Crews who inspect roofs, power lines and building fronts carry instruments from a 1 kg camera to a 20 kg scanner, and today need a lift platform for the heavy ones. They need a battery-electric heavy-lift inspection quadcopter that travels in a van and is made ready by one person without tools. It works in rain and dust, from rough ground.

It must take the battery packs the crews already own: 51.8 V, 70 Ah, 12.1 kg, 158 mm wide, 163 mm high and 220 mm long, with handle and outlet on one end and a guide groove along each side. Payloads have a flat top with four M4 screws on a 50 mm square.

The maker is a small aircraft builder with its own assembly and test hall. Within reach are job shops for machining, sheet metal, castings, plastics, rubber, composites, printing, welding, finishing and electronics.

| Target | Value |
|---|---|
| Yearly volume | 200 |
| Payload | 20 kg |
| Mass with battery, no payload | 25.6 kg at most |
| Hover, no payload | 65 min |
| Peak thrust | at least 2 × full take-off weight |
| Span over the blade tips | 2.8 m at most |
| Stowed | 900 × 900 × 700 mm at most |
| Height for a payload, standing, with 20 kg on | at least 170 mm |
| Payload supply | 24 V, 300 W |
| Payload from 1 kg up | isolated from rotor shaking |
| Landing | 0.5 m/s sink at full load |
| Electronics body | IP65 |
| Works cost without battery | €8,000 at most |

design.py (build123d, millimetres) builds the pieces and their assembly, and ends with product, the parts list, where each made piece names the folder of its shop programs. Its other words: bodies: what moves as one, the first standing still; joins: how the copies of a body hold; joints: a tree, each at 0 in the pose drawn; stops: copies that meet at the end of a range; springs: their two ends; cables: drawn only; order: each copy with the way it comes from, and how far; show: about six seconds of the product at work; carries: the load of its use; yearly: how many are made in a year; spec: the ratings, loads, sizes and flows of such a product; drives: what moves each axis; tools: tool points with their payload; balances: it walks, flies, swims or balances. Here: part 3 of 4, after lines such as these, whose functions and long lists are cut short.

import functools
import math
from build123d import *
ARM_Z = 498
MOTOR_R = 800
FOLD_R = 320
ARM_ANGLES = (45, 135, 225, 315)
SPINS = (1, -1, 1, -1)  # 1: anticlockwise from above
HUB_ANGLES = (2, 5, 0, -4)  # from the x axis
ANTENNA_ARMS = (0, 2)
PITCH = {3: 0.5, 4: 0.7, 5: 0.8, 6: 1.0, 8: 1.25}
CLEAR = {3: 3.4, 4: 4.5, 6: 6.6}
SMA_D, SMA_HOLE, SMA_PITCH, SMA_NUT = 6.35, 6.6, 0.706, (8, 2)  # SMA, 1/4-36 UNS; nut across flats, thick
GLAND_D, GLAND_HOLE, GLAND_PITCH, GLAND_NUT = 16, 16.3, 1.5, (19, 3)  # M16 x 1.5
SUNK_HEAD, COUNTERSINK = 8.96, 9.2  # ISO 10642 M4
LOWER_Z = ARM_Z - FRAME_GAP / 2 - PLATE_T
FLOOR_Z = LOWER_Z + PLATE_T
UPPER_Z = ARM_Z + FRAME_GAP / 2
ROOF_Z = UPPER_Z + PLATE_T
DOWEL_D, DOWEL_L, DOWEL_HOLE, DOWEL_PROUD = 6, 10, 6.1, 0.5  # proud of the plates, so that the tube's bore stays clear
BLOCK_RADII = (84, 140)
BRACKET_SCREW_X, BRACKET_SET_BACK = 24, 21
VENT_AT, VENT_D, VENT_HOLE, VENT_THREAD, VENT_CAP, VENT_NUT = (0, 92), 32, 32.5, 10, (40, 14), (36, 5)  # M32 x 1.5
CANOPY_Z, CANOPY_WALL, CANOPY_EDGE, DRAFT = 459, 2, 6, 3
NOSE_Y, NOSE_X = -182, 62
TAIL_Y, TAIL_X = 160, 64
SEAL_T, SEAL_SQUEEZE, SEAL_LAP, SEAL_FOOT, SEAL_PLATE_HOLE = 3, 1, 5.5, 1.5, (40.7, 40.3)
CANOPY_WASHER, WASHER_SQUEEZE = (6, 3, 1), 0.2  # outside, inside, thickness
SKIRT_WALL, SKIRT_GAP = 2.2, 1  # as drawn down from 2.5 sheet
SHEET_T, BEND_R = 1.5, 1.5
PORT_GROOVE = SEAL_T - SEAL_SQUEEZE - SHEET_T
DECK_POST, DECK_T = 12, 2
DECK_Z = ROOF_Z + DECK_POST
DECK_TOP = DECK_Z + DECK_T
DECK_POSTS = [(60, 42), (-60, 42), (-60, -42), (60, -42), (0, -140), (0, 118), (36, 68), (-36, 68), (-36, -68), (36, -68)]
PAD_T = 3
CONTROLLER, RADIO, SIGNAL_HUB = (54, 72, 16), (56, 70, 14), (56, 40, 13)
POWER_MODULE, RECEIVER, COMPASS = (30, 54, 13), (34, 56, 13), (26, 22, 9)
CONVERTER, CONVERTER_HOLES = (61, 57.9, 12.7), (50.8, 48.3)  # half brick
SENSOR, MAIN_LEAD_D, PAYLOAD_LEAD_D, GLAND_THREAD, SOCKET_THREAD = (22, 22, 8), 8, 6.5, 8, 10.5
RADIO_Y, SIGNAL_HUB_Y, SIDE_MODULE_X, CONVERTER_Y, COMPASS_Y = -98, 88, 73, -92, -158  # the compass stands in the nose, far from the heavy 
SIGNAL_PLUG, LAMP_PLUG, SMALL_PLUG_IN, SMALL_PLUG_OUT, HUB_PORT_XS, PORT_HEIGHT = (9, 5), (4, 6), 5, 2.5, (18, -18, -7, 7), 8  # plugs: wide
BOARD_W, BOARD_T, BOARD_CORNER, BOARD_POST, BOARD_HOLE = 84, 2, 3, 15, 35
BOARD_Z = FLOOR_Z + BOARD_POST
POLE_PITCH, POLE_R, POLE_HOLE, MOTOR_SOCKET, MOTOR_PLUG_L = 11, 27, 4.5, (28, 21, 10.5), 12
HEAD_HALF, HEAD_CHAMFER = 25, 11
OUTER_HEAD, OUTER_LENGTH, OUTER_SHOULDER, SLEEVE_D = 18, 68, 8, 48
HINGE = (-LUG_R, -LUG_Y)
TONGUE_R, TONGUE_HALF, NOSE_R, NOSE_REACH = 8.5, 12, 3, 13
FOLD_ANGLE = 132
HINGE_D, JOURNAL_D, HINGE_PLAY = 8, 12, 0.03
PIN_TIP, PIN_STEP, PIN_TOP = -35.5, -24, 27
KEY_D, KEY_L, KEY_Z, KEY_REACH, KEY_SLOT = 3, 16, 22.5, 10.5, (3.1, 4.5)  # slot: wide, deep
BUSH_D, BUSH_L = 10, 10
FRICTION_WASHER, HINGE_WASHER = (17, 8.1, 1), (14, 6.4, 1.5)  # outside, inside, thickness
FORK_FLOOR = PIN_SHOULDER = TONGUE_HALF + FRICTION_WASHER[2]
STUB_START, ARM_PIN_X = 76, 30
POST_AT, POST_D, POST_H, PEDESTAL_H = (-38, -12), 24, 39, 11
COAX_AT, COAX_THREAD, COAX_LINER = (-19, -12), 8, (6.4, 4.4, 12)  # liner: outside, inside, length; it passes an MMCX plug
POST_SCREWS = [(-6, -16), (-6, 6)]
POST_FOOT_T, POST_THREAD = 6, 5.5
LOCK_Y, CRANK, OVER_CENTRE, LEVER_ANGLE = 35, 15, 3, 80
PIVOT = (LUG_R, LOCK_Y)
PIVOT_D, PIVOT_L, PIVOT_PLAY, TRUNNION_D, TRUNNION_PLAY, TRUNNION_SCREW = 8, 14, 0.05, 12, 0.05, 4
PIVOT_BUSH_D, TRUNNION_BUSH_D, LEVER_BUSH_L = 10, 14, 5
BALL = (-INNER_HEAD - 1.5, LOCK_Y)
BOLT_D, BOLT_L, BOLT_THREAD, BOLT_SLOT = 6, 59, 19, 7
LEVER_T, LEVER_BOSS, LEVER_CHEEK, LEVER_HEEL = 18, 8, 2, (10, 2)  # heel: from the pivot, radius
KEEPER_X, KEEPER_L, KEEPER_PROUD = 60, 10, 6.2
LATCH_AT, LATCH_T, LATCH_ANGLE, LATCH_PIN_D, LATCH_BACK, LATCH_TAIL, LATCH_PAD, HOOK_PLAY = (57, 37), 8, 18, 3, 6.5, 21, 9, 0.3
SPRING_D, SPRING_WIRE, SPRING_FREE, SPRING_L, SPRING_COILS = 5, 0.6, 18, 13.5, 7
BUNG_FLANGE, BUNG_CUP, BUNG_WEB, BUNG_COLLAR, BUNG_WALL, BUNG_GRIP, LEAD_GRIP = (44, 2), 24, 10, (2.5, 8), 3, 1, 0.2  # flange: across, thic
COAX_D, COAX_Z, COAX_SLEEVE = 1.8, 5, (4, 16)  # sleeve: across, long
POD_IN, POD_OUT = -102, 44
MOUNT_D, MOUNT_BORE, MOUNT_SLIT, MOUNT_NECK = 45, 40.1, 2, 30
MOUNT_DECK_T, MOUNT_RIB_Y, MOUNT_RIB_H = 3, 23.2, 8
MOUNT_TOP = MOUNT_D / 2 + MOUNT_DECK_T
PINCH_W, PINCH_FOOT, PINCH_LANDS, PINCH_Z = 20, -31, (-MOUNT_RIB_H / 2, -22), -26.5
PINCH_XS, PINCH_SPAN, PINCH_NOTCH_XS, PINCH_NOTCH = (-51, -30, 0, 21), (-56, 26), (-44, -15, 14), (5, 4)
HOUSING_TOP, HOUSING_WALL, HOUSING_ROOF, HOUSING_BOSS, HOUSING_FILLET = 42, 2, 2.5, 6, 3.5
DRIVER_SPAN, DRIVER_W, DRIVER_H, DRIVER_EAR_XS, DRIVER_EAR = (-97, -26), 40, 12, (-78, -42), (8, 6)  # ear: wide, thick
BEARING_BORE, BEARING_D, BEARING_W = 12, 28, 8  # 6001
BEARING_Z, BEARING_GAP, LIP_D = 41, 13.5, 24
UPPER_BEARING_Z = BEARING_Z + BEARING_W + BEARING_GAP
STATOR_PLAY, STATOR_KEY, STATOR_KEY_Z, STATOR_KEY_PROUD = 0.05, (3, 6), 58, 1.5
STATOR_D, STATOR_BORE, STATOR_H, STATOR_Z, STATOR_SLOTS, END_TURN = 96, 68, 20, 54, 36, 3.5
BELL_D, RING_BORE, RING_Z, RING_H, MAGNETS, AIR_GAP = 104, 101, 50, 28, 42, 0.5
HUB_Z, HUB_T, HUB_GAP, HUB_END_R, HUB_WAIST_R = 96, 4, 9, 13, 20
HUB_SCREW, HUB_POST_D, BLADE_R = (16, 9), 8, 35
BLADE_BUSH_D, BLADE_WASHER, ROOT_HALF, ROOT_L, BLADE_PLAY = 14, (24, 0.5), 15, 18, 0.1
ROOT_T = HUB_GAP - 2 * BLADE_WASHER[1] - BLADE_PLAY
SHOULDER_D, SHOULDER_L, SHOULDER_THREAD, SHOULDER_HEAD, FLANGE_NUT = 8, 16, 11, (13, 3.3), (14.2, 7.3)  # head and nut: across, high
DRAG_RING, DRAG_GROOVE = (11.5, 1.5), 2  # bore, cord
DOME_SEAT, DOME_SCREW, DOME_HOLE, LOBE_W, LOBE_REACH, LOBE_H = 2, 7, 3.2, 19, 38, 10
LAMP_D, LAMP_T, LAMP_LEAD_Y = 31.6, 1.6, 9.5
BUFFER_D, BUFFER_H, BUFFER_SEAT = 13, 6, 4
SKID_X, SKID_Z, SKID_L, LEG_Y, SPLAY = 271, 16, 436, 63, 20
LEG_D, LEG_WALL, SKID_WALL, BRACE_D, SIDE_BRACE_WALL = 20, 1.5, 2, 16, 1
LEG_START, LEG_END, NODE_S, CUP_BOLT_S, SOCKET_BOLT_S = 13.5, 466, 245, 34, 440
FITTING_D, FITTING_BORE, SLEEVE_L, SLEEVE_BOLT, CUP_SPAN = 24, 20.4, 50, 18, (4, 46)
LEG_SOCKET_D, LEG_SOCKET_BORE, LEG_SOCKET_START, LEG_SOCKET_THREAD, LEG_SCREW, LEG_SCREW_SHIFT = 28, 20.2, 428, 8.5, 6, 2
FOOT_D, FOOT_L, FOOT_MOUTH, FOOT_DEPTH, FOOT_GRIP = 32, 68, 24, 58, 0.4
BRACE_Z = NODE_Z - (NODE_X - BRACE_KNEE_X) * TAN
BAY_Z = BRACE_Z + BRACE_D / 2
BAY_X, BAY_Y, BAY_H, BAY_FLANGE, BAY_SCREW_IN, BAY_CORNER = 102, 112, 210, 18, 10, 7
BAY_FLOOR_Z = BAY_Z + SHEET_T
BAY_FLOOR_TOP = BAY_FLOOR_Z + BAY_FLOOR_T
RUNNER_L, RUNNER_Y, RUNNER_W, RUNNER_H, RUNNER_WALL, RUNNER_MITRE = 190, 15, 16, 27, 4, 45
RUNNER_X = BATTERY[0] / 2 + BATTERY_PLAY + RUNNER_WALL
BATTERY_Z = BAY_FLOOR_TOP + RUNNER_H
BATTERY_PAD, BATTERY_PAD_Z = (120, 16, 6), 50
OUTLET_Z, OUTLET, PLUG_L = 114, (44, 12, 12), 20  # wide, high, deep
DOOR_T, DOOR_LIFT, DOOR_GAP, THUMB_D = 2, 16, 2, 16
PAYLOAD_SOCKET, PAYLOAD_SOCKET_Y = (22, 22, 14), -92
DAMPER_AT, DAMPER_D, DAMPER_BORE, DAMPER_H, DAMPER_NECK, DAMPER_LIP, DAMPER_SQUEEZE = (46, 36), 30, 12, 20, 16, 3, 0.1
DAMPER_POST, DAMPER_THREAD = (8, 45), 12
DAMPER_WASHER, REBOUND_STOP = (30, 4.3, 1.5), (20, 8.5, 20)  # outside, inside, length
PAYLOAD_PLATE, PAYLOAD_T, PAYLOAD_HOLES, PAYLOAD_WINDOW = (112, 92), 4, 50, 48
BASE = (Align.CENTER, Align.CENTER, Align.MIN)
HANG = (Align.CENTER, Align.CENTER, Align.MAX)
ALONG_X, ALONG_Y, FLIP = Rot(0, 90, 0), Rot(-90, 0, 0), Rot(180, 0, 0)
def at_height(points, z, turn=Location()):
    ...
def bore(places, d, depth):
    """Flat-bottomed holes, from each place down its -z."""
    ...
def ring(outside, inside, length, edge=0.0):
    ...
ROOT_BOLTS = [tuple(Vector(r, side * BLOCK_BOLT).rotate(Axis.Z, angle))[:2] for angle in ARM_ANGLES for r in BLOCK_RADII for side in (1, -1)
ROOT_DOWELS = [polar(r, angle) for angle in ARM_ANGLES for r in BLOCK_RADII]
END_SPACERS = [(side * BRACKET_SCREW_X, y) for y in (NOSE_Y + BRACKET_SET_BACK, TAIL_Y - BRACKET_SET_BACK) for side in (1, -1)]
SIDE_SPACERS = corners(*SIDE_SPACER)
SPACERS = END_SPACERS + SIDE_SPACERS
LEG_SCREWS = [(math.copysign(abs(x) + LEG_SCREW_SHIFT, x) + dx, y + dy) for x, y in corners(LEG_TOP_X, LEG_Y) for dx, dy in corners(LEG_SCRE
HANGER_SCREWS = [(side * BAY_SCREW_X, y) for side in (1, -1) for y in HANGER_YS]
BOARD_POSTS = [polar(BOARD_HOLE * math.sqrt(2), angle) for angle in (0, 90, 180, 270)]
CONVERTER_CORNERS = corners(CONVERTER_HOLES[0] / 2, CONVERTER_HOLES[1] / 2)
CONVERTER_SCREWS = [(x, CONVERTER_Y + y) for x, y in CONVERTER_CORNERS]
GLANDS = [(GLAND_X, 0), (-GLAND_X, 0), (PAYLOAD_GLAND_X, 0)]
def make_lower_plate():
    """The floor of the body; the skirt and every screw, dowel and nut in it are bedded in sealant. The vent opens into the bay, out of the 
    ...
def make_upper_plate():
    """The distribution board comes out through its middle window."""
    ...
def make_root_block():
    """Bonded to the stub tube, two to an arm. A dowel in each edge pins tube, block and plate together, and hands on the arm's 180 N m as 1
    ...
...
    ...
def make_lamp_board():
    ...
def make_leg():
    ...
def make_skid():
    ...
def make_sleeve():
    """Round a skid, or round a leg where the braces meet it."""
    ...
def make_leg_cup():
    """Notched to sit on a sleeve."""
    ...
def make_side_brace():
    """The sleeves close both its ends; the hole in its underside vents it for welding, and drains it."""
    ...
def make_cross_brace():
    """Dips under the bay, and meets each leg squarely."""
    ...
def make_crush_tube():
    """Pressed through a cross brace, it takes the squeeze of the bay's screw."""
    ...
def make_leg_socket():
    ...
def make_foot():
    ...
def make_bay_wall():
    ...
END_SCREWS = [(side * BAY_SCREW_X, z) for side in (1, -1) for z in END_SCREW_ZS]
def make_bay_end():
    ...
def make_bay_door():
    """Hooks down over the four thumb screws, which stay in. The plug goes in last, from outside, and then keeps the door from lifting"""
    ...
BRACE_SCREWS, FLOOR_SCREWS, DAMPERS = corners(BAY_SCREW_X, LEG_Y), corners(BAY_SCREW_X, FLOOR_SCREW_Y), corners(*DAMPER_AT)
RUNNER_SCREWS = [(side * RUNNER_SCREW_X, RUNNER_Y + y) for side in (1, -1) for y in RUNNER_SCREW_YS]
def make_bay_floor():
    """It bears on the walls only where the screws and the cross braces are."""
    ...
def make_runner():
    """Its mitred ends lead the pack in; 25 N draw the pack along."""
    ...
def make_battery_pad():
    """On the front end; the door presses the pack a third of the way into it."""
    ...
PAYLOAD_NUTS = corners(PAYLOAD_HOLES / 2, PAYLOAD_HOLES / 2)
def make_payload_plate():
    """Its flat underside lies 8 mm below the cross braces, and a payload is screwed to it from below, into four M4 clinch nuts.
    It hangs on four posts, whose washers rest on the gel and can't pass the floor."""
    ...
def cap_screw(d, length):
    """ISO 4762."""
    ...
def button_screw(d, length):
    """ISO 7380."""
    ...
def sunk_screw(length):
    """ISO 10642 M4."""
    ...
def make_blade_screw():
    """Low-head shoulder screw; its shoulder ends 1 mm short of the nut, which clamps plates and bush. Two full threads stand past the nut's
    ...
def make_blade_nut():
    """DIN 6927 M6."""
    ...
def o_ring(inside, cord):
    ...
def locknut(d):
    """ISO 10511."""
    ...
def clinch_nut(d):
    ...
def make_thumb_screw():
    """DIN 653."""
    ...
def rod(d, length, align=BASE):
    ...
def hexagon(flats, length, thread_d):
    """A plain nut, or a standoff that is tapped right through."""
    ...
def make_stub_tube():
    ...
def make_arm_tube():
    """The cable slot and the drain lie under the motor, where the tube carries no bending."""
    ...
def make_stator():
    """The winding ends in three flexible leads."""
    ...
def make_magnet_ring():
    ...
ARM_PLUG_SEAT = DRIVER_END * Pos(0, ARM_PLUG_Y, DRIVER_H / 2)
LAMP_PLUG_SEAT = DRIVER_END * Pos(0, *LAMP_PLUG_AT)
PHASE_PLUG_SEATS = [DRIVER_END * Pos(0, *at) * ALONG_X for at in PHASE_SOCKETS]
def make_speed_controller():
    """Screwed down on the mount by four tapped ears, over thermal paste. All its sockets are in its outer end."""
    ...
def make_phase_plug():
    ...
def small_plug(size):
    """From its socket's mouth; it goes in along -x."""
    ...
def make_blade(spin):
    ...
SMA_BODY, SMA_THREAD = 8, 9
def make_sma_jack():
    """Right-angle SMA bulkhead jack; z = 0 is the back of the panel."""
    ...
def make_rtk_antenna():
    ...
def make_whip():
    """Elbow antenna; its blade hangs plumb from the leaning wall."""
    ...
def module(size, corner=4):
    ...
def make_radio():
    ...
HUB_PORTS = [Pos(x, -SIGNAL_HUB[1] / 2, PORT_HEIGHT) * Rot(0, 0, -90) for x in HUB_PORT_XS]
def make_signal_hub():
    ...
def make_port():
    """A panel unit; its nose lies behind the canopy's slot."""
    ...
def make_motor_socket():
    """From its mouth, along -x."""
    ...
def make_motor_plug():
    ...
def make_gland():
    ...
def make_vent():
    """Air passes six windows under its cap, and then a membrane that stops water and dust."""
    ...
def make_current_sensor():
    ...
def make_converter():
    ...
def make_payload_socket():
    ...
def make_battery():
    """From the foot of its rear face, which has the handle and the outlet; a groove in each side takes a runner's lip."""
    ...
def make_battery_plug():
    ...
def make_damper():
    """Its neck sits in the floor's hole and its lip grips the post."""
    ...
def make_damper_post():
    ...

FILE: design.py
def make_buffer():
    """Meets the next arm's tube before the light dome can."""
    with BuildPart() as part:
        Cylinder(BUFFER_D / 2, BUFFER_H, align=BASE)
        fillet(part.edges().sort_by(Axis.Z)[-1], 1)
        Hole(CLEAR[3] / 2)
        bore([(0, 0, BUFFER_H)], 2 * CLEAR[3], BUFFER_H - BUFFER_SEAT)
    return part.part


# ---------------------------------------------------------------- places
ARMS = [Pos(0, 0, ARM_Z) * Rot(0, 0, angle) for angle in ARM_ANGLES]
FOLDS = [arm * Pos(FOLD_R, 0, 0) for arm in ARMS]
PODS = [arm * Pos(MOTOR_R, 0, 0) for arm in ARMS]
ROTORS = [pod * Rot(0, 0, hub - angle) for pod, hub, angle in zip(PODS, HUB_ANGLES, ARM_ANGLES)]
BLADES = [rotor * Rot(0, 0, turn) * Pos(BLADE_R, 0, HUB_Z + HUB_T) for rotor in ROTORS for turn in (0, 180)]
ROOTS = [pivot * Pos(0, 0, BLADE_WASHER[1] + ROOT_T / 2) for pivot in BLADES]
POSTS = [FOLDS[k] * Pos(0, 0, HEAD_HALF) for k in ANTENNA_ARMS]
SIDES = [Rot(0, 0, turn) for turn in (0, 180)]
SKIDS = [side * Pos(SKID_X, 0, SKID_Z) * Rot(0, -SPLAY, 0) for side in SIDES]
LEGS = [skid * Pos(0, y, 0) for skid in SKIDS for y in (LEG_Y, -LEG_Y)]
SKID_SLEEVES = [skid * Pos(0, way * LEG_Y, 0) * Rot(-90 * way, 0, 0) for skid in SKIDS for way in (1, -1)]
NODES = [leg * Pos(0, 0, NODE_S) * Rot(0, 0, -90 * way) for leg, way in zip(LEGS, (1, -1, 1, -1))]
GEAR_BOLTS = [*(sleeve * Pos(0, 0, SLEEVE_BOLT) for sleeve in SKID_SLEEVES + NODES), *(leg * Pos(0, 0, CUP_BOLT_S) for leg in LEGS)]
SOCKET_BOLTS = [leg * Pos(0, 0, SOCKET_BOLT_S) * Rot(-90 * way, 0, 0) for leg, way in zip(LEGS, (1, -1, 1, -1))]
CANOPY = Pos(0, 0, CANOPY_Z)
BRACKETS = [Pos(0, NOSE_Y + BRACKET_SET_BACK, ROOF_Z), Pos(0, TAIL_Y - BRACKET_SET_BACK, ROOF_Z) * Rot(0, 0, 180)]
BRACKET_BACKS = [CANOPY * port.offset(-CANOPY_WALL - SHEET_T).location for port in PORTS]
SEAL_BACKS = [CANOPY * plane.offset(SHEET_T / 2).location for plane in on_arms(CANOPY_WALL + SEAL_T - SEAL_SQUEEZE + SHEET_T / 2)]
WHIPS = [CANOPY * seat.location for seat in WHIP_SEATS]
JACKS = [*WHIPS, *(post * Pos(*POST_AT, PEDESTAL_H) for post in POSTS)]
BAY_ENDS = [side * Pos(0, -BAY_Y, BAY_Z) * Rot(90, 0, 0) for side in SIDES]
SOCKET_MOUTHS = [arm * Pos(POLE_R + MOTOR_SOCKET[0] - 3, 0, BOARD_Z + BOARD_T + MOTOR_SOCKET[2] / 2 - ARM_Z) for arm in ARMS]
DAMPER_TOP = BAY_FLOOR_TOP + DAMPER_H - DAMPER_SQUEEZE
PAYLOAD_TOP = DAMPER_TOP - DAMPER_POST[1]
PAYLOAD_Z = PAYLOAD_TOP - PAYLOAD_T
DRIVERS = [pod * Pos(0, 0, MOUNT_TOP) for pod in PODS]

COAX_WAYS = [arm * Pos(STUB_START + BUNG_CUP + BUNG_WEB - COAX_SLEEVE[1], COAX_AT[1], COAX_Z) * ALONG_X for arm in ARMS]
PLAIN_ARMS = [k for k in range(len(ARMS)) if k not in ANTENNA_ARMS]
HUB_PLACE = Pos(0, SIGNAL_HUB_Y, DECK_TOP)
LEVER_FACES = [Pos(0, 0, LEVER_T / 2) * FLIP, Pos(0, 0, -LEVER_T / 2)]
RUNNERS = [Pos(0, RUNNER_Y, BAY_FLOOR_TOP) * side * Pos(RUNNER_X, 0) for side in SIDES]
DOME_SCREWS = [Pos(DOME_SCREW_X, 0, 0) * Rot(turn, 0, 0) * Pos(0, 0, MOUNT_RIB_Y) for turn in (90, -90)]
SLANT = Rot(0, 0, bolt_slant(0))


def at_each(frames, *places):
    return [frame * place for frame in frames for place in places]


def copies(piece, places):
    return [place * piece for place in places]


if __name__ == "__main__":
    assembly = Compound(children=[
        Pos(0, 0, LOWER_Z) * make_lower_plate(),  # Lower plate-1
        Pos(0, 0, UPPER_Z) * make_upper_plate(),  # Upper plate-1
        *copies(make_root_block(), at_each(ARMS, *(Pos(r, 0, 0) * Rot(0, 0, 90) * Rot(90, 0, 0) for r in BLOCK_RADII))),  # Root block
        *copies(cap_screw(4, 16), at_height(ROOT_BOLTS, LOWER_Z, FLIP) + at_height(ROOT_BOLTS, ROOF_Z)),  # Root bolt
        *copies(rod(DOWEL_D, DOWEL_L), at_height(ROOT_DOWELS, LOWER_Z - DOWEL_PROUD) + at_height(ROOT_DOWELS, ROOF_Z + DOWEL_PROUD, FLIP)),  # Root dowel
        *copies(make_frame_spacer(), at_height(SPACERS, FLOOR_Z)),  # Frame spacer
        *copies(button_screw(4, 12), at_height(SPACERS, LOWER_Z - SKIRT_WALL, FLIP)),  # Skirt screw
        *copies(button_screw(4, 10), at_height(END_SPACERS, ROOF_Z + SHEET_T) + at_height(SIDE_SPACERS, ROOF_Z)),  # Spacer screw
        CANOPY * make_canopy(),  # Canopy-1
        CANOPY * make_skirt(),  # Skirt-1
        Pos(0, 0, LOWER_Z) * make_gasket(),  # Gasket-1
        *copies(make_arm_seal(), SEAL_BACKS),  # Arm seal
        *copies(make_seal_plate(), at_each(SEAL_BACKS, Pos(0, 0, -SHEET_T))),  # Seal plate
        *copies(make_canopy_bracket(), BRACKETS),  # Canopy bracket
        *copies(clinch_nut(3), at_each(BRACKET_BACKS, *at_height(CANOPY_SCREWS, 0, FLIP))),  # Canopy nut
        *copies(ring(*CANOPY_WASHER), at_each(BRACKET_BACKS, *at_height(CANOPY_SCREWS, SHEET_T + CANOPY_WALL - WASHER_SQUEEZE))),  # Canopy washer
        *copies(button_screw(3, 8), at_each(BRACKET_BACKS, *at_height(CANOPY_SCREWS, SHEET_T + CANOPY_WALL + CANOPY_WASHER[2] - WASHER_SQUEEZE))),  # Canopy screw
        BRACKET_BACKS[0] * make_port(),  # Service socket-1
        BRACKET_BACKS[1] * make_port(),  # Status lamp-1
        *copies(make_port_seal(), at_each(BRACKET_BACKS, Pos(0, 0, -PORT_GROOVE))),  # Port seal
        *copies(make_sma_jack(), at_each(JACKS, Pos(0, 0, -CANOPY_WALL))),  # Antenna jack
        *copies(hexagon(*SMA_NUT, SMA_D), JACKS),  # Jack nut
        *copies(make_whip(), at_each(WHIPS, Pos(0, 0, SMA_NUT[1]))),  # Whip antenna
        *copies(hexagon(5.5, BOARD_POST, 3), at_height(BOARD_POSTS, FLOOR_Z)),  # Board standoff
        *copies(hexagon(5.5, DECK_POST, 3), at_height(DECK_POSTS, ROOF_Z)),  # Deck standoff
        *copies(button_screw(3, 8), at_height(BOARD_POSTS, LOWER_Z, FLIP) + at_height(BOARD_POSTS, BOARD_Z + BOARD_T)),  # Board screw
        *copies(button_screw(3, 8), at_height(DECK_POSTS, UPPER_Z, FLIP) + at_height(DECK_POSTS, DECK_TOP)),  # Deck screw
        Pos(0, 0, BOARD_Z) * Rot(0, 0, ARM_ANGLES[0]) * make_distribution_board(),  # Distribution board-1
        *copies(make_motor_socket(), SOCKET_MOUTHS),  # Motor socket
        *copies(make_motor_plug(), SOCKET_MOUTHS),  # Motor plug
        *copies(make_gland(), at_height(GLANDS, LOWER_Z, Rot(180, 0, 90))),  # Gland
        *copies(hexagon(*GLAND_NUT, GLAND_D), at_height(GLANDS, FLOOR_Z, Rot(0, 0, 90))),  # Gland nut
        Pos(*VENT_AT, LOWER_Z) * FLIP * make_vent(),  # Vent-1
        Pos(*VENT_AT, FLOOR_Z) * hexagon(*VENT_NUT, VENT_D),  # Vent nut-1
        Pos(*GLANDS[0], BOARD_Z) * FLIP * make_current_sensor(),  # Current sensor-1
        Pos(0, CONVERTER_Y, FLOOR_Z) * make_converter(),  # Converter-1
        *copies(button_screw(3, 8), at_height(CONVERTER_SCREWS, LOWER_Z, FLIP)),  # Converter screw
        Pos(0, PAYLOAD_SOCKET_Y, BAY_FLOOR_TOP) * make_payload_socket(),  # Payload socket-1
        Pos(0, PAYLOAD_SOCKET_Y, BAY_FLOOR_Z) * FLIP * hexagon(*GLAND_NUT, GLAND_D),  # Socket nut-1
        Pos(0, 0, DECK_Z) * make_deck(),  # Deck-1
        Pos(0, 0, DECK_TOP) * make_controller_pad(),  # Controller pad-1
        Pos(0, 0, DECK_TOP + PAD_T) * module(CONTROLLER),  # Flight controller-1
        Pos(0, RADIO_Y, DECK_TOP) * make_radio(),  # Radio-1
        HUB_PLACE * make_signal_hub(),  # Signal hub-1
        *copies(small_plug(SIGNAL_PLUG), at_each([HUB_PLACE], *HUB_PORTS)),  # Signal plug
        Pos(-SIDE_MODULE_X, 0, DECK_TOP) * module(POWER_MODULE),  # Power module-1
        Pos(SIDE_MODULE_X, 0, DECK_TOP) * module(RECEIVER),  # RTK receiver-1
        Pos(0, COMPASS_Y, DECK_TOP) * module(COMPASS),  # Compass-1
        *copies(make_stub_tube(), FOLDS),  # Stub tube
        *copies(make_inner_socket(), FOLDS),  # Inner socket
        *copies(make_outer_socket(), FOLDS),  # Outer socket
        *copies(make_arm_tube(), FOLDS),  # Arm tube
        *copies(make_bung(), at_each(ARMS, Pos(STUB_START, 0, 0) * ALONG_X)),  # Bung
        *copies(ring(COAX_SLEEVE[0], COAX_D, COAX_SLEEVE[1]), [COAX_WAYS[k] for k in ANTENNA_ARMS]),  # Coax sleeve
        *copies(rod(*COAX_SLEEVE), [COAX_WAYS[k] for k in PLAIN_ARMS]),  # Blanking pin
        *copies(button_screw(4, 8), at_each(FOLDS, *STUB_PIN_SEATS[:4])),  # Stub pin screw
        *copies(button_screw(4, 6), at_each(FOLDS, STUB_PIN_SEATS[4])),  # Waist screw
        *copies(button_screw(4, 6), at_each(FOLDS, Pos(ARM_PIN_X, 0, -SLEEVE_D / 2) * FLIP)),  # Arm pin screw
        *copies(ring(BUSH_D, HINGE_D + HINGE_PLAY, BUSH_L), at_each(FOLDS, Pos(*HINGE, TONGUE_HALF) * FLIP, Pos(*HINGE, -TONGUE_HALF))),  # Hinge bush
        *copies(ring(*FRICTION_WASHER), at_each(FOLDS, Pos(*HINGE, TONGUE_HALF), Pos(*HINGE, -FORK_FLOOR))),  # Friction washer
        *copies(make_hinge_pin(), at_each(FOLDS, Pos(*HINGE))),  # Hinge pin
        *copies(rod(KEY_D, KEY_L), at_each(FOLDS, Pos(HINGE[0], HINGE[1] + KEY_REACH - KEY_L, KEY_Z) * ALONG_Y)),  # Hinge key
        *copies(ring(*HINGE_WASHER), at_each(FOLDS, Pos(*HINGE, -HEAD_HALF) * FLIP)),  # Hinge washer
        *copies(locknut(6), at_each(FOLDS, Pos(*HINGE, -HEAD_HALF - HINGE_WASHER[2]) * FLIP)),  # Hinge nut
        *copies(make_lever(), FOLDS),  # Lever
        *copies(ring(PIVOT_BUSH_D, PIVOT_D + PIVOT_PLAY, LEVER_BUSH_L), at_each(at_each(FOLDS, Pos(*PIVOT)), *LEVER_FACES)),  # Pivot bush
        *copies(ring(TRUNNION_BUSH_D, TRUNNION_D, LEVER_BUSH_L), at_each(at_each(FOLDS, Pos(*TRUNNION)), *LEVER_FACES)),  # Trunnion bush
        *copies(rod(PIVOT_D, PIVOT_L), at_each(FOLDS, Pos(*PIVOT, BOLT_SLOT / 2), Pos(*PIVOT, -BOLT_SLOT / 2) * FLIP)),  # Lever pin
        *copies(make_trunnion(), at_each(FOLDS, Pos(*TRUNNION) * SLANT)),  # Trunnion
        *copies(rod(TRUNNION_SCREW, 6, HANG), at_each(FOLDS, Pos(*TRUNNION, LEVER_T / 2))),  # Trunnion screw
        *copies(make_draw_bolt(), at_each(FOLDS, Pos(*BALL) * SLANT * Rot(0, -90, 0))),  # Draw bolt
        *copies(make_ball_seat(), at_each(FOLDS, BALL_SEAT)),  # Ball seat
        *copies(make_latch(), at_each(FOLDS, Pos(*LATCH_AT))),  # Latch
        *copies(rod(LATCH_PIN_D, LEVER_T), at_each(FOLDS, Pos(*LATCH_AT, -LEVER_T / 2))),  # Latch pin
        *copies(make_latch_spring(), at_each(FOLDS, Pos(SPRING_END - SPRING_L, SPRING_Y) * ALONG_X)),  # Latch spring
        *copies(button_screw(4, KEEPER_L), at_each(FOLDS, Pos(KEEPER_X, KEEPER_Y) * ALONG_Y)),  # Keeper screw
        *copies(hexagon(7, 2, 4), at_each(FOLDS, Pos(KEEPER_X, SLEEVE_D / 2) * ALONG_Y)),  # Keeper nut
        *copies(make_antenna_bracket(), POSTS),  # Antenna bracket
        *copies(button_screw(3, 10), at_each(POSTS, *at_height(POST_SCREWS, POST_FOOT_T))),  # Bracket screw
        *copies(make_rtk_antenna(), JACKS[2:]),  # RTK antenna
        *copies(rod(COAX_THREAD, 8, HANG), at_each([FOLDS[k] for k in PLAIN_ARMS], Pos(*COAX_AT, HEAD_HALF))),  # Blanking screw
        *copies(make_motor_mount(), PODS),  # Motor mount
        *copies(cap_screw(4, 20), at_each(PODS, *(Pos(x, PINCH_W / 2, PINCH_Z) * ALONG_Y for x in PINCH_XS))),  # Pinch screw
        *copies(make_speed_controller(), DRIVERS),  # Speed controller
        *copies(button_screw(3, 8), at_each(PODS, *at_height(DRIVER_SCREWS, MOUNT_D / 2, FLIP))),  # Controller screw
        *copies(make_motor_plug(), at_each(DRIVERS, ARM_PLUG_SEAT)),  # Arm plug
        *copies(make_phase_plug(), at_each(DRIVERS, *PHASE_PLUG_SEATS)),  # Phase plug
        *copies(small_plug(LAMP_PLUG), at_each(DRIVERS, LAMP_PLUG_SEAT)),  # Lamp plug
        *copies(make_phase_seal(), at_each(PODS, Pos(0, 0, HOUSING_TOP - SEAL_T))),  # Phase seal
        *copies(make_pod_housing(), PODS),  # Pod housing
        *copies(cap_screw(4, 10), at_each(PODS, *at_height(TAIL_SCREWS, MOUNT_D / 2, FLIP))),  # Housing screw
        *copies(cap_screw(4, 25), at_each(PODS, *at_height(MOTOR_SCREWS, MOUNT_D / 2, FLIP))),  # Motor screw
        *copies(make_stator_carrier(), PODS),  # Stator carrier
        *copies(make_stator(), at_each(PODS, Pos(0, 0, STATOR_Z))),  # Stator
        *copies(rod(*STATOR_KEY, HANG), at_each(PODS, STATOR_KEY_SEAT * Pos(0, 0, STATOR_KEY_PROUD))),  # Stator key
        *copies(ring(BEARING_D, 17.7, BEARING_W), at_each(PODS, Pos(0, 0, BEARING_Z), Pos(0, 0, UPPER_BEARING_Z))),  # Bearing outer ring
        *copies(ring(17.1, BEARING_BORE, BEARING_W), at_each(PODS, Pos(0, 0, BEARING_Z), Pos(0, 0, UPPER_BEARING_Z))),  # Bearing inner ring
        *copies(make_bearing_spacer(), at_each(PODS, Pos(0, 0, BEARING_Z + BEARING_W))),  # Bearing spacer
        *copies(make_shaft_spacer(), at_each(PODS, Pos(0, 0, BEARING_Z + BEARING_W), Pos(0, 0, UPPER_BEARING_Z + BEARING_W))),  # Shaft spacer
        *copies(make_shaft(), ROTORS),  # Shaft
        *copies(ring(15, 5.3, 1.2), at_each(ROTORS, Pos(0, 0, BEARING_Z) * FLIP)),  # Shaft washer
        *copies(button_screw(5, 12), at_each(ROTORS, Pos(0, 0, BEARING_Z - 1.2) * FLIP)),  # Shaft screw
        *copies(make_bell(), ROTORS),  # Bell
        *copies(make_magnet_ring(), at_each(ROTORS, Pos(0, 0, RING_Z))),  # Magnet ring
        *copies(make_hub_plate(), at_each(ROTORS, Pos(0, 0, HUB_Z), Pos(0, 0, HUB_Z + HUB_T + HUB_GAP))),  # Hub plate
        *copies(make_hub_post(), at_each(ROTORS, *at_height(HUB_SCREWS, HUB_Z + HUB_T))),  # Hub post
        *copies(button_screw(4, 25), at_each(ROTORS, *at_height(HUB_SCREWS, HUB_Z + 2 * HUB_T + HUB_GAP))),  # Hub screw
        *copies(make_blade(1), [place for k, place in enumerate(ROOTS) if SPINS[k // 2] > 0]),  # Anticlockwise blade
        *copies(make_blade(-1), [place for k, place in enumerate(ROOTS) if SPINS[k // 2] < 0]),  # Clockwise blade
        *copies(make_blade_bush(), BLADES),  # Blade bush
        *copies(o_ring(*DRAG_RING), at_each(BLADES, Pos(0, 0, HUB_GAP / 2))),  # Drag ring
        *copies(ring(BLADE_WASHER[0], BLADE_BUSH_D + 0.1, BLADE_WASHER[1]), at_each(BLADES, Pos(), Pos(0, 0, BLADE_WASHER[1] + ROOT_T))),  # Blade washer
        *copies(make_blade_screw(), at_each(BLADES, Pos(0, 0, HUB_GAP + HUB_T))),  # Blade screw
        *copies(make_blade_nut(), at_each(BLADES, Pos(0, 0, -HUB_T) * FLIP)),  # Blade nut
        *copies(make_light_dome(), at_each(PODS, Pos(POD_OUT, 0, 0) * ALONG_X)),  # Light dome
        *copies(make_lamp_board(), at_each(PODS, Pos(POD_OUT - DOME_SEAT - LAMP_T, 0, 0) * ALONG_X)),  # Lamp board
        *copies(button_screw(3, 8), at_each(PODS, DOME_SCREWS[1])),  # Dome screw
        *copies(make_buffer(), at_each(PODS, DOME_SCREWS[0])),  # Buffer
        *copies(button_screw(3, 12), at_each(PODS, DOME_SCREWS[0] * Pos(0, 0, BUFFER_SEAT))),  # Buffer screw
        *copies(make_leg_socket(), at_each(LEGS, Pos(0, 0, LEG_SOCKET_START))),  # Leg socket
        *copies(cap_screw(4, 10), at_height(LEG_SCREWS, FLOOR_Z)),  # Leg socket screw
        *copies(make_leg(), LEGS),  # Leg
        *copies(make_skid(), at_each(SKIDS, ALONG_Y)),  # Skid
        *copies(make_sleeve(), SKID_SLEEVES + NODES),  # Sleeve
        *copies(make_leg_cup(), LEGS),  # Leg cup
        *copies(make_side_brace(), at_each(SKIDS, Pos(0, 0, NODE_S) * ALONG_Y)),  # Side brace
        *copies(make_cross_brace(), at_height([(0, LEG_Y), (0, -LEG_Y)], BRACE_Z)),  # Cross brace
        *copies(make_crush_tube(), at_height(BRACE_SCREWS, BAY_Z - BRACE_D)),  # Crush tube
        *copies(make_foot(), at_each(SKIDS, *(Rot(turn, 0, 0) * Pos(0, 0, SKID_L / 2 - FOOT_DEPTH) for turn in (-90, 90)))),  # Foot
        *copies(button_screw(4, 30), at_each(GEAR_BOLTS, Rot(0, -90, 0) * Pos(0, 0, FITTING_D / 2))),  # Gear bolt
        *copies(locknut(4), at_each(GEAR_BOLTS, ALONG_X * Pos(0, 0, FITTING_D / 2))),  # Gear nut
        *copies(button_screw(4, 35), at_each(SOCKET_BOLTS, Pos(0, 0, LEG_SOCKET_D / 2))),  # Leg bolt
        *copies(locknut(4), at_each(SOCKET_BOLTS, FLIP * Pos(0, 0, LEG_SOCKET_D / 2))),  # Leg nut
        *copies(make_bay_wall(), at_each(SIDES, Plane((-BAY_X, 0, BAY_Z), x_dir=(0, 1, 0), z_dir=(1, 0, 0)).location)),  # Bay wall
        BAY_ENDS[0] * make_bay_end(),  # Bay end-1
        BAY_ENDS[1] * make_bay_door(),  # Bay door-1
        Pos(0, 0, BAY_FLOOR_Z) * make_bay_floor(),  # Bay floor-1
        *copies(clinch_nut(4), at_height(HANGER_SCREWS, FLOOR_Z)),  # Hanger nut
        *copies(button_screw(4, 8), at_height(HANGER_SCREWS, LOWER_Z - SHEET_T, FLIP)),  # Hanger screw
        *copies(clinch_nut(4), at_height(BRACE_SCREWS + FLOOR_SCREWS, BAY_FLOOR_TOP)),  # Floor nut
        *copies(button_screw(4, 25), at_height(BRACE_SCREWS, BAY_Z - BRACE_D, FLIP)),  # Brace screw
        *copies(button_screw(4, 8), at_height(FLOOR_SCREWS, BAY_Z, FLIP)),  # Floor screw
        *copies(clinch_nut(4), at_each(BAY_ENDS, *at_height(END_SCREWS, -SHEET_T, FLIP))),  # End nut
        *copies(button_screw(4, 8), at_each(BAY_ENDS[:1], *at_height(END_SCREWS, SHEET_T))),  # End screw
        *copies(make_thumb_screw(), at_each(BAY_ENDS[1:], *at_height(END_SCREWS, DOOR_T))),  # Thumb screw
        *copies(make_damper(), at_height(DAMPERS, BAY_FLOOR_TOP)),  # Damper
        *copies(make_damper_post(), at_height(DAMPERS, PAYLOAD_TOP)),  # Damper post
        *copies(ring(*DAMPER_WASHER), at_height(DAMPERS, DAMPER_TOP)),  # Damper washer
        *copies(button_screw(4, 10), at_height(DAMPERS, DAMPER_TOP + DAMPER_WASHER[2])),  # Damper screw
        *copies(ring(*REBOUND_STOP), at_height(DAMPERS, PAYLOAD_TOP)),  # Rebound stop
        *copies(sunk_screw(12), at_height(DAMPERS, PAYLOAD_Z + (COUNTERSINK - SUNK_HEAD) / 2, FLIP)),  # Plate screw
        *copies(clinch_nut(4), at_height(PAYLOAD_NUTS, PAYLOAD_TOP)),  # Payload nut
        Pos(0, 0, PAYLOAD_Z) * make_payload_plate(),  # Payload plate-1
        *copies(make_runner(), RUNNERS),  # Runner
        *copies(button_screw(4, 16), at_height(RUNNER_SCREWS, BAY_FLOOR_Z, FLIP)),  # Runner screw
        BAY_ENDS[0] * Pos(0, BATTERY_PAD_Z) * FLIP * make_battery_pad(),  # Battery pad-1
        Pos(0, BAY_Y, BATTERY_Z) * make_battery(),  # Battery-1
        Pos(0, BAY_Y, BATTERY_Z + OUTLET_Z) * ALONG_Y * make_battery_plug(),  # Battery plug-1
    ])


# ---------------------------------------------------------------- product
BLACK_ANODISED, RED_PAINT, RED_PLASTIC, STAINLESS = "black anodised", "#c8161a paint", "#ee2428 plastic", "stainless steel"
AL6061, AL7075, AL5052 = "aluminium 6061-T6", "aluminium 7075-T6", "aluminium 5052-H32"


def made(folder, material, finish, **more):
    return {"folder": folder, "material": material, "finish": finish, **more}


def bought(name, finish, material, grams, **more):
    return {"bought": name, "finish": finish, "material": material, "grams": grams, **more}


def standard(name, finish="blackened steel"):
    return {"bought": name, "finish": finish}


def thread(male, d, start, end, pitch=None, at=(0, 0)):
    return {"male": male, "d": d, "pitch": pitch or PITCH[d], "from": [*at, start], "to": [*at, end]}


MOTOR_KIT = "frameless outrunner motor 9620, 36 slots, 42 magnets, 100 rpm/V, 52 V, 5 kW peak"
# Screws without a locknut have thread locker, or a nylon patch where they pass plastics; dowels, bearings and stators go in with retaining compound.
PIECES = {
    "Lower plate": made("lower_plate", AL6061, BLACK_ANODISED),
    "Upper plate": made("upper_plate", AL6061, BLACK_ANODISED),
    "Root block": made("root_block", AL6061, BLACK_ANODISED),
    "Frame spacer": made("frame_spacer", AL6061, BLACK_ANODISED),
    "Canopy": made("canopy", "ASA", RED_PLASTIC),
    "Skirt": made("skirt", "ASA", RED_PLASTIC),
    "Gasket": made("gasket", "foam", "black foam"),
    "Arm seal": made("arm_seal", "foam", "black foam"),
    "Seal plate": made("seal_plate", AL5052, BLACK_ANODISED),
    "Port seal": made("port_seal", "foam", "black foam"),
    "Canopy bracket": made("canopy_bracket", AL5052, BLACK_ANODISED),
    "Distribution board": made("distribution_board", "FR4", "green plastic"),
    "Deck": made("deck", AL6061, BLACK_ANODISED),

    "Controller pad": made("controller_pad", "foam", "grey foam"),
    "Inner socket": made("inner_socket", AL6061, BLACK_ANODISED),
    "Outer socket": made("outer_socket", AL6061, BLACK_ANODISED),
    "Hinge pin": made("hinge_pin", "stainless steel 420", STAINLESS, threads=[thread(True, 6, PIN_STEP - 2, PIN_TIP)]),
    "Lever": made("lever", AL7075, BLACK_ANODISED),
    "Trunnion": made("trunnion", "stainless steel 303", STAINLESS),
    "Draw bolt": made("draw_bolt", "stainless steel 420", "blackened steel", threads=[thread(True, BOLT_D, BOLT_THREAD - BOLT_L, -BOLT_L)]),
    "Ball seat": made("ball_seat", "stainless steel 420", "blackened steel"),
    "Latch": made("latch", AL7075, BLACK_ANODISED),
    "Latch spring": made("latch_spring", "stainless steel 304", STAINLESS),
    "Bung": made("bung", "rubber EPDM", "black rubber"),
    "Antenna bracket": made("antenna_bracket", "PA12", "black plastic"),
    "Motor mount": made("motor_mount", AL6061, BLACK_ANODISED),
    "Pod housing": made("pod_housing", AL6061, BLACK_ANODISED),
    "Phase seal": made("phase_seal", "foam", "black foam"),
    "Stator carrier": made("stator_carrier", AL6061, BLACK_ANODISED),
    "Bearing spacer": made("bearing_spacer", AL6061, "aluminium"),
    "Shaft spacer": made("shaft_spacer", AL6061, "aluminium"),
    "Shaft": made("shaft", "stainless steel 303", STAINLESS),
    "Bell": made("bell", AL6061, BLACK_ANODISED),
    "Hub plate": made("hub_plate", AL7075, BLACK_ANODISED),
    "Hub post": made("hub_post", AL6061, "aluminium"),
    "Blade bush": made("blade_bush", "stainless steel 303", STAINLESS),
    "Light dome": made("light_dome", "PC", "clear"),
    "Lamp board": made("lamp_board", "FR4", "white plastic"),
    "Leg socket": made("leg_socket", AL6061, BLACK_ANODISED),
    "Leg": made("leg", AL6061, RED_PAINT),
    "Skid": made("skid", AL6061, RED_PAINT),
    "Sleeve": made("sleeve", AL6061, RED_PAINT),
    "Leg cup": made("leg_cup", AL6061, RED_PAINT),
    "Side brace": made("side_brace", AL6061, RED_PAINT),
    "Cross brace": made("cross_brace", AL6061, RED_PAINT),
    "Crush tube": made("crush_tube", AL6061, "aluminium"),
    "Foot": made("foot", "rubber EPDM", "#d81e22 rubber"),
    "Bay wall": made("bay_wall", AL5052, BLACK_ANODISED),
    "Bay end": made("bay_end", AL5052, BLACK_ANODISED),
    "Bay door": made("bay_door", AL5052, BLACK_ANODISED),
    "Runner": made("runner", "acetal (POM)", "black plastic"),
    "Bay floor": made("bay_floor", AL6061, BLACK_ANODISED),
    "Payload plate": made("payload_plate", AL6061, BLACK_ANODISED),
    "Battery pad": made("battery_pad", "foam", "black foam"),
    "Stub tube": bought("carbon fibre tube 40 x 36, cut and drilled", "#23252b plastic", "carbon fibre", 86),
    "Arm tube": bought("carbon fibre tube 40 x 36, cut, drilled and slotted", "#23252b plastic", "carbon fibre", 188),
    "Anticlockwise blade": bought("folding propeller blade 36 x 19 inch, CCW", "#2e323c plastic", "carbon-filled nylon", 92),
    "Clockwise blade": bought("folding propeller blade 36 x 19 inch, CW", "#2e323c plastic", "carbon-filled nylon", 92),
    "Stator": bought(MOTOR_KIT, "copper", "electrical steel and copper", 500),
    "Magnet ring": bought(MOTOR_KIT, "black paint", "steel and NdFeB", 180),
    "Speed controller": bought("potted FOC speed controller 14S 120 A on an aluminium base, with supply and phase sockets and 12 V light output", "black plastic", "epoxy", 85,
                               threads=[thread(False, 3, 0, DRIVER_EAR[1], at=at) for at in DRIVER_SCREWS]),
    "Arm plug": bought("sealed keyed hybrid cable plug, two poles 60 A, 120 A peak, and five signal pins", "yellow plastic", "nylon and copper", 12),
    "Phase plug": bought("insulated bullet plug 5 mm, 80 A, 130 A peak", "black plastic", "nylon and copper", 3),
    "Lamp plug": bought("keyed latching plug, two poles, 1 A", "white plastic", "nylon", 0.3),
    "Signal plug": bought("keyed latching plug, five poles, 1 A", "white plastic", "nylon", 0.4),
    "Coax sleeve": bought("rubber cable sleeve 4 x 1.8 x 16", "black rubber", "rubber CR", 0.2),
    "Blanking pin": bought("blanking pin for cable seals 4 x 16", "red plastic", "nylon", 0.2),
    "Bearing outer ring": standard("BEARING 6001", "steel"),  # sealed, 2RS, with C3 clearance: the two fits take 6 of its 11 to 25 microns
    "Bearing inner ring": standard("BEARING 6001", "steel"),
    "Hinge bush": bought("plain bearing 8 x 10 x 10, 80 MPa", "bronze", "bronze", 2.4),
    "Pivot bush": bought("wrapped plain bearing 8 x 10 x 5, PTFE-lined bronze, 140 MPa", "bronze", "bronze", 1.1),
    "Trunnion bush": bought("wrapped plain bearing 12 x 14 x 5, PTFE-lined bronze, 140 MPa", "bronze", "bronze", 1.6),
    "Friction washer": bought("friction washer 17 x 8 x 1", "#2b2622 plastic", "phenolic laminate", 0.3),
    "Hinge key": bought("spring pin ISO 8752 3 x 16", STAINLESS, "stainless spring steel", 0.6),
    "Stator key": bought("spring pin ISO 8752 3 x 6", STAINLESS, "stainless spring steel", 0.2),
    "Lever pin": bought("hardened dowel pin ISO 8734 8 x 14", STAINLESS, "hardened stainless steel", 5.5),
    "Hinge washer": bought("conical spring washer DIN 6796 M6", "blackened steel", "stainless spring steel", 1.4),
    "Blade washer": bought("PTFE washer 24 x 14 x 0.5", "white plastic", "PTFE", 0.3),
    "Drag ring": standard("ORING 11.5x1.5", "black rubber"),
    "Blade screw": bought("low-head socket shoulder screw 8 x 16, M6 x 11, class 10.9", "blackened steel", "alloy steel", 11, threads=[thread(True, 6, -SHOULDER_L, -SHOULDER_L - SHOULDER_THREAD)]),
    "Blade nut": bought("all-metal flange locknut DIN 6927 M6", STAINLESS, "stainless steel", 3.5, threads=[thread(False, 6, 0, FLANGE_NUT[1])]),
    "Shaft washer": bought("large washer ISO 7093 M5", STAINLESS, "stainless steel", 1.5),
    "Buffer": bought("rubber buffer 13 x 6 with steel washer, for M3", "black rubber", "rubber EPDM", 1),
    "Battery": bought("semi-solid lithium battery 14S 51.8 V 70 Ah, with handle, protection board, fuse and thermistors", "#b8bcc0 plastic", "lithium cells", 12100),
    "Battery plug": bought("keyed two-pole anti-spark battery plug 250 A, 500 A peak", "black plastic", "nylon and copper", 55),
    "Motor socket": bought("keyed two-pole board socket 60 A, 120 A peak", "yellow plastic", "nylon and copper", 10),
    "Motor plug": bought("keyed two-pole cable plug 60 A, 120 A peak", "yellow plastic", "nylon and copper", 10),
    "Current sensor": bought("Hall current sensor 500 A, 5 V", "blue plastic", "plastic", 12),
    "Converter": bought("half-brick DC converter 60 V to 24 V 350 W, with leads", BLACK_ANODISED, "aluminium", 110,
                        threads=[thread(False, 3, 0, CONVERTER[2], at=at) for at in CONVERTER_CORNERS]),
    "Payload socket": bought("sealed M16 hybrid panel socket, 24 V 15 A with Ethernet, CAN and trigger, right angle", "black plastic", "nylon", 16, threads=[thread(True, GLAND_D, 0, -SOCKET_THREAD, GLAND_PITCH)]),
    "Flight controller": bought("flight controller with gyroscopes, accelerometers and barometer, 5 V 3 W", "dark grey paint", "aluminium", 85),
    "Radio": bought("control, telemetry and video radio with fan, 12 V 10 W", "black plastic", "aluminium", 75),
    "Signal hub": bought("throttle and telemetry hub, 5 V 1 W", "black plastic", "plastic", 25),
    "Power module": bought("power module 60 V to 5 V and 12 V, 30 W", "black plastic", "aluminium", 35),
    "RTK receiver": bought("dual-antenna RTK satellite receiver, 5 V 2 W", "black plastic", "aluminium", 35),
    "Compass": bought("three-axis compass, CAN, 5 V 0.2 W", "black plastic", "plastic", 8),
    "RTK antenna": bought("helical RTK antenna, SMA", "black plastic", "plastic", 16, threads=[thread(False, SMA_D, SMA_NUT[1] + 0.2, SMA_THREAD, SMA_PITCH)]),
    "Whip antenna": bought("elbow whip antenna 2.4 GHz, SMA", "black plastic", "plastic", 12, threads=[thread(False, SMA_D, 0, SMA_THREAD, SMA_PITCH)]),
    "Antenna jack": bought("sealed right-angle SMA bulkhead jack", "brass", "brass", 4, threads=[thread(True, SMA_D, 0, SMA_THREAD, SMA_PITCH)]),
    "Jack nut": bought("SMA bulkhead nut 1/4-36", "brass", "brass", 0.4, threads=[thread(False, SMA_D, 0, SMA_NUT[1], SMA_PITCH)]),
    "Service socket": bought("sealed USB-C panel socket 5 V", "black plastic", "plastic", 6),
    "Status lamp": bought("RGB status lamp 5 V 1 W", "clear", "plastic", 6),
    "Gland": standard("GLAND M16", "black plastic"),
    **{name: bought("gland locknut M16 x 1.5", "nickel", "brass", 3, threads=[thread(False, GLAND_D, 0, GLAND_NUT[1], GLAND_PITCH)]) for name in ("Gland nut", "Socket nut")},
    "Vent": bought("screw-in membrane vent M32 x 1.5 with O-ring, ePTFE, IP67, 16 l/min at 12 mbar", "black plastic", "polycarbonate", 16, threads=[thread(True, VENT_D, 0, -VENT_THREAD, GLAND_PITCH)]),
    "Vent nut": bought("gland locknut M32 x 1.5", "black plastic", "nylon", 3, threads=[thread(False, VENT_D, 0, VENT_NUT[1], GLAND_PITCH)]),
    "Damper": bought("silicone gel damping bush 30 x 12 x 20, E 0.12 MPa, 4 N/mm", "grey rubber", "silicone", 13),
    "Damper post": bought("round standoff 8 x 45, tapped M4 at both ends", "aluminium", "aluminium", 5,
                          threads=[thread(False, 4, 0, DAMPER_THREAD), thread(False, 4, DAMPER_POST[1], DAMPER_POST[1] - DAMPER_THREAD)]),
    "Damper washer": bought("mudguard washer 4.3 x 30 x 1.5", STAINLESS, "stainless steel", 8),
    "Rebound stop": bought("rubber buffer ISO 10069-1, 20 x 8.5 x 20, 70 Shore A", "black rubber", "rubber CR", 7),  # 2 mm short of the floor, so it doesn't stiffen the mount
    **{name: bought(f"hexagon standoff M3 x {length}, tapped through", "aluminium", "aluminium", 0.8, threads=[thread(False, 3, 0, length)])
       for name, length in (("Board standoff", BOARD_POST), ("Deck standoff", DECK_POST))},
    "Thumb screw": bought("knurled thumb screw DIN 653 M4 x 8, with nylon locking patch", STAINLESS, "stainless steel", 6, threads=[thread(True, 4, 0, -8)]),
    "Latch pin": standard("ISO2338 3x18", STAINLESS),
    "Root dowel": standard("ISO2338 6x10", STAINLESS),
    "Trunnion screw": standard("ISO4026 M4x6"),
    "Keeper screw": standard("ISO7380 M4x10", STAINLESS),
    "Keeper nut": standard("ISO4035 M4", STAINLESS),
    "Hinge nut": standard("ISO7040 M6"),
    "Blanking screw": standard("ISO4026 M8x8", STAINLESS),
    "Canopy nut": standard("CLINCH M3", STAINLESS),
    "Canopy washer": bought("EPDM sealing washer 3 x 6 x 1", "black rubber", "rubber EPDM", 0.03),
    "Canopy screw": standard("ISO7380 M3x8"),
    "Bracket screw": standard("ISO7380 M3x10"),
    "Root bolt": standard("ISO4762 M4x16", "zinc steel"),  # class 10.9, zinc flake
    "Skirt screw": standard("ISO7380 M4x12", STAINLESS),
    "Spacer screw": standard("ISO7380 M4x10", STAINLESS),
    "Pinch screw": standard("ISO4762 M4x20"),
    "Motor screw": standard("ISO4762 M4x25"),
    "Shaft screw": standard("ISO7380 M5x12", STAINLESS),
    "Hub screw": standard("ISO7380 M4x25"),
    "Brace screw": standard("ISO7380 M4x25", STAINLESS),
    "Gear bolt": standard("ISO7380 M4x30", STAINLESS),  # gear and leg bolts work as pins: their locknuts are only run down to touch
    "Leg bolt": standard("ISO7380 M4x35", STAINLESS),
    "Damper screw": standard("ISO7380 M4x10", STAINLESS),
    "Plate screw": standard("ISO10642 M4x12", STAINLESS),
    "Runner screw": standard("ISO7380 M4x16", STAINLESS),
    "Buffer screw": standard("ISO7380 M3x12", STAINLESS),
    "Stub pin screw": standard("ISO7380 M4x8", STAINLESS),
    **{name: standard("ISO7380 M3x8", STAINLESS) for name in ("Board screw", "Deck screw", "Converter screw", "Dome screw", "Controller screw")},
    **{name: standard("ISO4762 M4x10") for name in ("Housing screw", "Leg socket screw")},
    **{name: standard("ISO7380 M4x6", STAINLESS) for name in ("Waist screw", "Arm pin screw")},
    **{name: standard("ISO7380 M4x8") for name in ("Hanger screw", "Floor screw", "End screw")},
    **{name: standard("ISO10511 M4", STAINLESS) for name in ("Gear nut", "Leg nut")},
    **{name: standard("CLINCH M4", STAINLESS) for name in ("Hanger nut", "Floor nut", "End nut", "Payload nut")},
}

QUAD = range(4)
UP, DOWN, OUT, IN, LEFT, RIGHT = (0, 0, 1), (0, 0, -1), (1, 0, 0), (-1, 0, 0), (0, 1, 0), (0, -1, 0)


def named(piece, count, k=0):
    """The k-th set of count copies."""
    return [f"{piece}-{k * count + n + 1}" for n in range(count)]


def one(piece, k=0):
    return f"{piece}-{k + 1}"


def sets(k, counts):
    return [name for piece, count in counts.items() for name in named(piece, count, k)]


def blade(k, j):
    return one("Anticlockwise blade" if SPINS[k] > 0 else "Clockwise blade", 2 * (k // 2) + j)


def point(frame, *local):
    return [round(v, 3) for v in (frame * Pos(*local)).position]


def way(frame, local):
    return [round(v, 5) for v in (frame * Pos(*local)).position - frame.position]


ON_ARM = {"Outer socket": 1, "Arm tube": 1, "Arm pin screw": 1, "Hinge bush": 2, "Friction washer": 2, "Lever pin": 2, "Keeper screw": 1, "Keeper nut": 1, "Motor mount": 1, "Pinch screw": 4,
          "Speed controller": 1, "Controller screw": 4, "Arm plug": 1, "Phase plug": 3, "Lamp plug": 1,
          "Phase seal": 1, "Pod housing": 1, "Housing screw": 2, "Motor screw": 4, "Stator carrier": 1, "Stator": 1, "Stator key": 1, "Bearing outer ring": 2,
          "Bearing spacer": 1, "Light dome": 1, "Lamp board": 1, "Dome screw": 1, "Buffer": 1, "Buffer screw": 1}
ON_LEVER, ON_BOLT = {"Lever": 1, "Pivot bush": 2, "Trunnion bush": 2, "Latch pin": 1}, {"Trunnion": 1, "Trunnion screw": 1, "Draw bolt": 1}
ON_ROTOR = {"Bell": 1, "Magnet ring": 1, "Shaft": 1, "Shaft spacer": 2, "Bearing inner ring": 2, "Shaft washer": 1, "Shaft screw": 1, "Hub plate": 2, "Hub post": 4, "Hub screw": 4,
            "Blade bush": 2, "Drag ring": 2, "Blade washer": 4, "Blade screw": 2, "Blade nut": 2}
BODIES = {"frame": ["Lower plate-1"]}
for k in QUAD:
    BODIES.update({f"arm {k + 1}": sets(k, ON_ARM), f"lever {k + 1}": sets(k, ON_LEVER), f"bolt {k + 1}": sets(k, ON_BOLT), f"latch {k + 1}": [one("Latch", k)],
                   f"rotor {k + 1}": sets(k, ON_ROTOR), f"blade {k + 1}a": [blade(k, 0)], f"blade {k + 1}b": [blade(k, 1)]})

# To stow, each hub is turned across its arm and both blades are laid back along it; an arm goes right in only once the one ahead is mostly folded.
BLADE_FOLD = 90
HUBS_ACROSS = {f"rotor {k + 1}": SPINS[k] * (ARM_ANGLES[k] + 90 - HUB_ANGLES[k]) % 360 for k in QUAD}
BLADES_BACK = {f"blade {k + 1}{letter}": side * BLADE_FOLD for k in QUAD for letter, side in (("a", 1), ("b", -1))}
BOLT_SWING, BOLT_CLEAR, AJAR = (-15, 124), 80, 30


def unlocked(n):
    """Latch pressed, lever lifted, and the bolt swung off its lug."""
    return {f"latch {n}": LATCH_ANGLE, f"lever {n}": LEVER_ANGLE, f"bolt {n}": BOLT_CLEAR}


JOINTS, STOPS = [], []
for k in QUAD:
    n, ahead = k + 1, (k - 1) % 4 + 1
    JOINTS += [
        {"name": f"fold {n}", "type": "hinge", "on": "frame", "moves": f"arm {n}", "at": point(FOLDS[k], *HINGE), "axis": DOWN, "range": [0, FOLD_ANGLE],
         "holds_by": [one("Friction washer", 2 * k), one("Hinge pin", k)], "after": {**HUBS_ACROSS, **BLADES_BACK, **unlocked(n), **unlocked(ahead), f"fold {ahead}": 105}},
        {"name": f"lever {n}", "type": "hinge", "on": f"arm {n}", "moves": f"lever {n}", "at": point(FOLDS[k], *PIVOT), "axis": UP, "range": [0, LEVER_ANGLE],
         "holds_by": [one("Latch", k), one("Keeper screw", k)], "after": {f"latch {n}": LATCH_ANGLE, f"bolt {n}": BOLT_CLEAR, f"fold {n}": AJAR}},
        {"name": f"bolt {n}", "type": "hinge", "on": f"lever {n}", "moves": f"bolt {n}", "at": point(FOLDS[k], *TRUNNION), "axis": DOWN, "range": list(BOLT_SWING),
         "holds_by": [one("Draw bolt", k), one("Ball seat", k)], "after": {f"fold {n}": AJAR}},
        {"name": f"latch {n}", "type": "hinge", "on": f"lever {n}", "moves": f"latch {n}", "at": point(FOLDS[k], *LATCH_AT), "axis": DOWN, "range": [0, LATCH_ANGLE]},
        {"name": f"rotor {n}", "type": "hinge", "on": f"arm {n}", "moves": f"rotor {n}", "at": point(PODS[k], 0, 0, STATOR_Z), "axis": [0, 0, SPINS[k]]}]
    STOPS += [{"joint": f"latch {n}", "at": angle, "between": [one("Latch", k), one("Lever", k)]} for angle in (0, LATCH_ANGLE)]
    STOPS += [{"joint": f"lever {n}", "at": angle, "between": [one("Lever", k), one("Outer socket", k)]} for angle in (0, LEVER_ANGLE)]
    STOPS += [{"joint": f"fold {n}", "at": angle, "between": [one("Outer socket", k), one("Inner socket", k)]} for angle in (0, FOLD_ANGLE)]
    for j, (letter, posts) in enumerate((("a", (0, 3)), ("b", (2, 1)))):
        JOINTS.append({"name": f"blade {n}{letter}", "type": "hinge", "on": f"rotor {n}", "moves": f"blade {n}{letter}", "at": point(ROOTS[2 * k + j], 0, 0, 0), "axis": UP,
                       "range": [-BLADE_FOLD, BLADE_FOLD], "holds_by": [one("Drag ring", 2 * k + j), blade(k, j)]})
        STOPS += [{"joint": f"blade {n}{letter}", "at": side * BLADE_FOLD, "between": [blade(k, j), one("Hub post", 4 * k + post)]} for side, post in zip((1, -1), posts)]

END_NUT_WALLS, CROSS_BRACE_OF_NODE = (1, 1, 0, 0, 0, 0, 1, 1), (0, 1, 1, 0)
JOINS = [
    ["Gasket-1", "Skirt-1", "glue"], ["Battery pad-1", "Bay end-1", "glue"], ["Flight controller-1", "Controller pad-1", "glue"], ["Current sensor-1", "Distribution board-1", "glue"],
    ["Port seal-1", "Service socket-1", "glue"], ["Port seal-2", "Status lamp-1", "glue"], *([one(a, k), one(b, k), "glue"] for k in QUAD for a, b in (("Arm seal", "Seal plate"), ("Phase seal", "Pod housing"))),
    *([unit, "Deck-1", "glue"] for unit in ("Controller pad-1", "Radio-1", "Signal hub-1", "Power module-1", "RTK receiver-1", "Compass-1")),
    ["Service socket-1", "Canopy bracket-1", "glue"], ["Status lamp-1", "Canopy bracket-2", "glue"], *([jack, "Canopy-1", "glue"] for jack in named("Antenna jack", 2)),
    *([one("Lamp board", k), one("Light dome", k), "glue"] for k in QUAD), ["Skirt-1", "Lower plate-1", "glue"],
    # Rubber cement
    *([stop, "Payload plate-1", "glue"] for stop in named("Rebound stop", 4)),
    # Epoxy, and retaining compound under the stator
    *([one(a, k), one(b, k), "glue"] for k in QUAD for a, b in (("Stub tube", "Inner socket"), ("Seal plate", "Stub tube"), ("Arm tube", "Outer socket"), ("Magnet ring", "Bell"),
                                                               ("Stator", "Stator carrier"), ("Ball seat", "Inner socket"))),
    *([name, one(seat, k), "glue"] for k in QUAD for piece, seat in (("Root block", "Stub tube"), ("Friction washer", "Outer socket")) for name in named(piece, 2, k)),
    ["Battery plug-1", "Battery-1", "press"], *([one("Motor plug", k), one("Motor socket", k), "press"] for k in QUAD), *([plug, "Signal hub-1", "press"] for plug in named("Signal plug", 4)),
    *([plug, one("Speed controller", k), "press"] for k in QUAD for plug in sets(k, {"Arm plug": 1, "Phase plug": 3, "Lamp plug": 1})),
    # Gripped by rubber and gel
    *([one(piece, n), one("Bung", k), "press"] for piece, arms in (("Coax sleeve", ANTENNA_ARMS), ("Blanking pin", PLAIN_ARMS)) for n, k in enumerate(arms)),
    *([one("Damper", k), other, "press"] for k in QUAD for other in ("Bay floor-1", one("Damper post", k))),
    # Dowels
    *([one("Root dowel", n), one("Root block", n % 8), "press"] for n in range(16)),
    # Clinch nuts
    *([nut, "Lower plate-1", "press"] for nut in named("Hanger nut", 6)), *([nut, "Bay floor-1", "press"] for nut in named("Floor nut", 8)),
    *([nut, "Payload plate-1", "press"] for nut in named("Payload nut", 4)),
    *([one("End nut", n), one("Bay wall", wall), "press"] for n, wall in enumerate(END_NUT_WALLS)), *([one("Canopy nut", k), one("Canopy bracket", k // 2), "press"] for k in QUAD)]
for k in QUAD:
    JOINS += [[one("Foot", k), one("Skid", k // 2), "press"], [one("Crush tube", k), one("Cross brace", k // 2), "press"],
              [one("Leg cup", k), one("Sleeve", k), "weld"], [one("Side brace", k // 2), one("Sleeve", 4 + k), "weld"],  # TIG
              [one("Cross brace", CROSS_BRACE_OF_NODE[k]), one("Sleeve", 4 + k), "weld"],
              [one("Motor socket", k), "Distribution board-1", "solder"],
              *([one(a, k), one(b, k), "press"] for a, b in (("Latch pin", "Lever"), ("Hinge key", "Hinge pin"), ("Bung", "Stub tube"), ("Stator key", "Stator carrier"), ("Shaft", "Bell"))),
              *([name, one(seat, k), "press"] for piece, seat in (("Hinge bush", "Outer socket"), ("Lever pin", "Outer socket"), ("Bearing outer ring", "Stator carrier"), ("Bearing inner ring", "Shaft"),
                                                                 ("Pivot bush", "Lever"), ("Trunnion bush", "Lever"))
                for name in named(piece, 2, k)),
              [one("Motor mount", k), one("Arm tube", k), "clamp"]]


def put(names, source=None, travel=0, frame=Location()):
    step = {"put": [names] if isinstance(names, str) else names}
    return {**step, "from": way(frame, source), "travel": travel} if source else step


def group(name, steps):
    return {"group": name, "steps": steps}
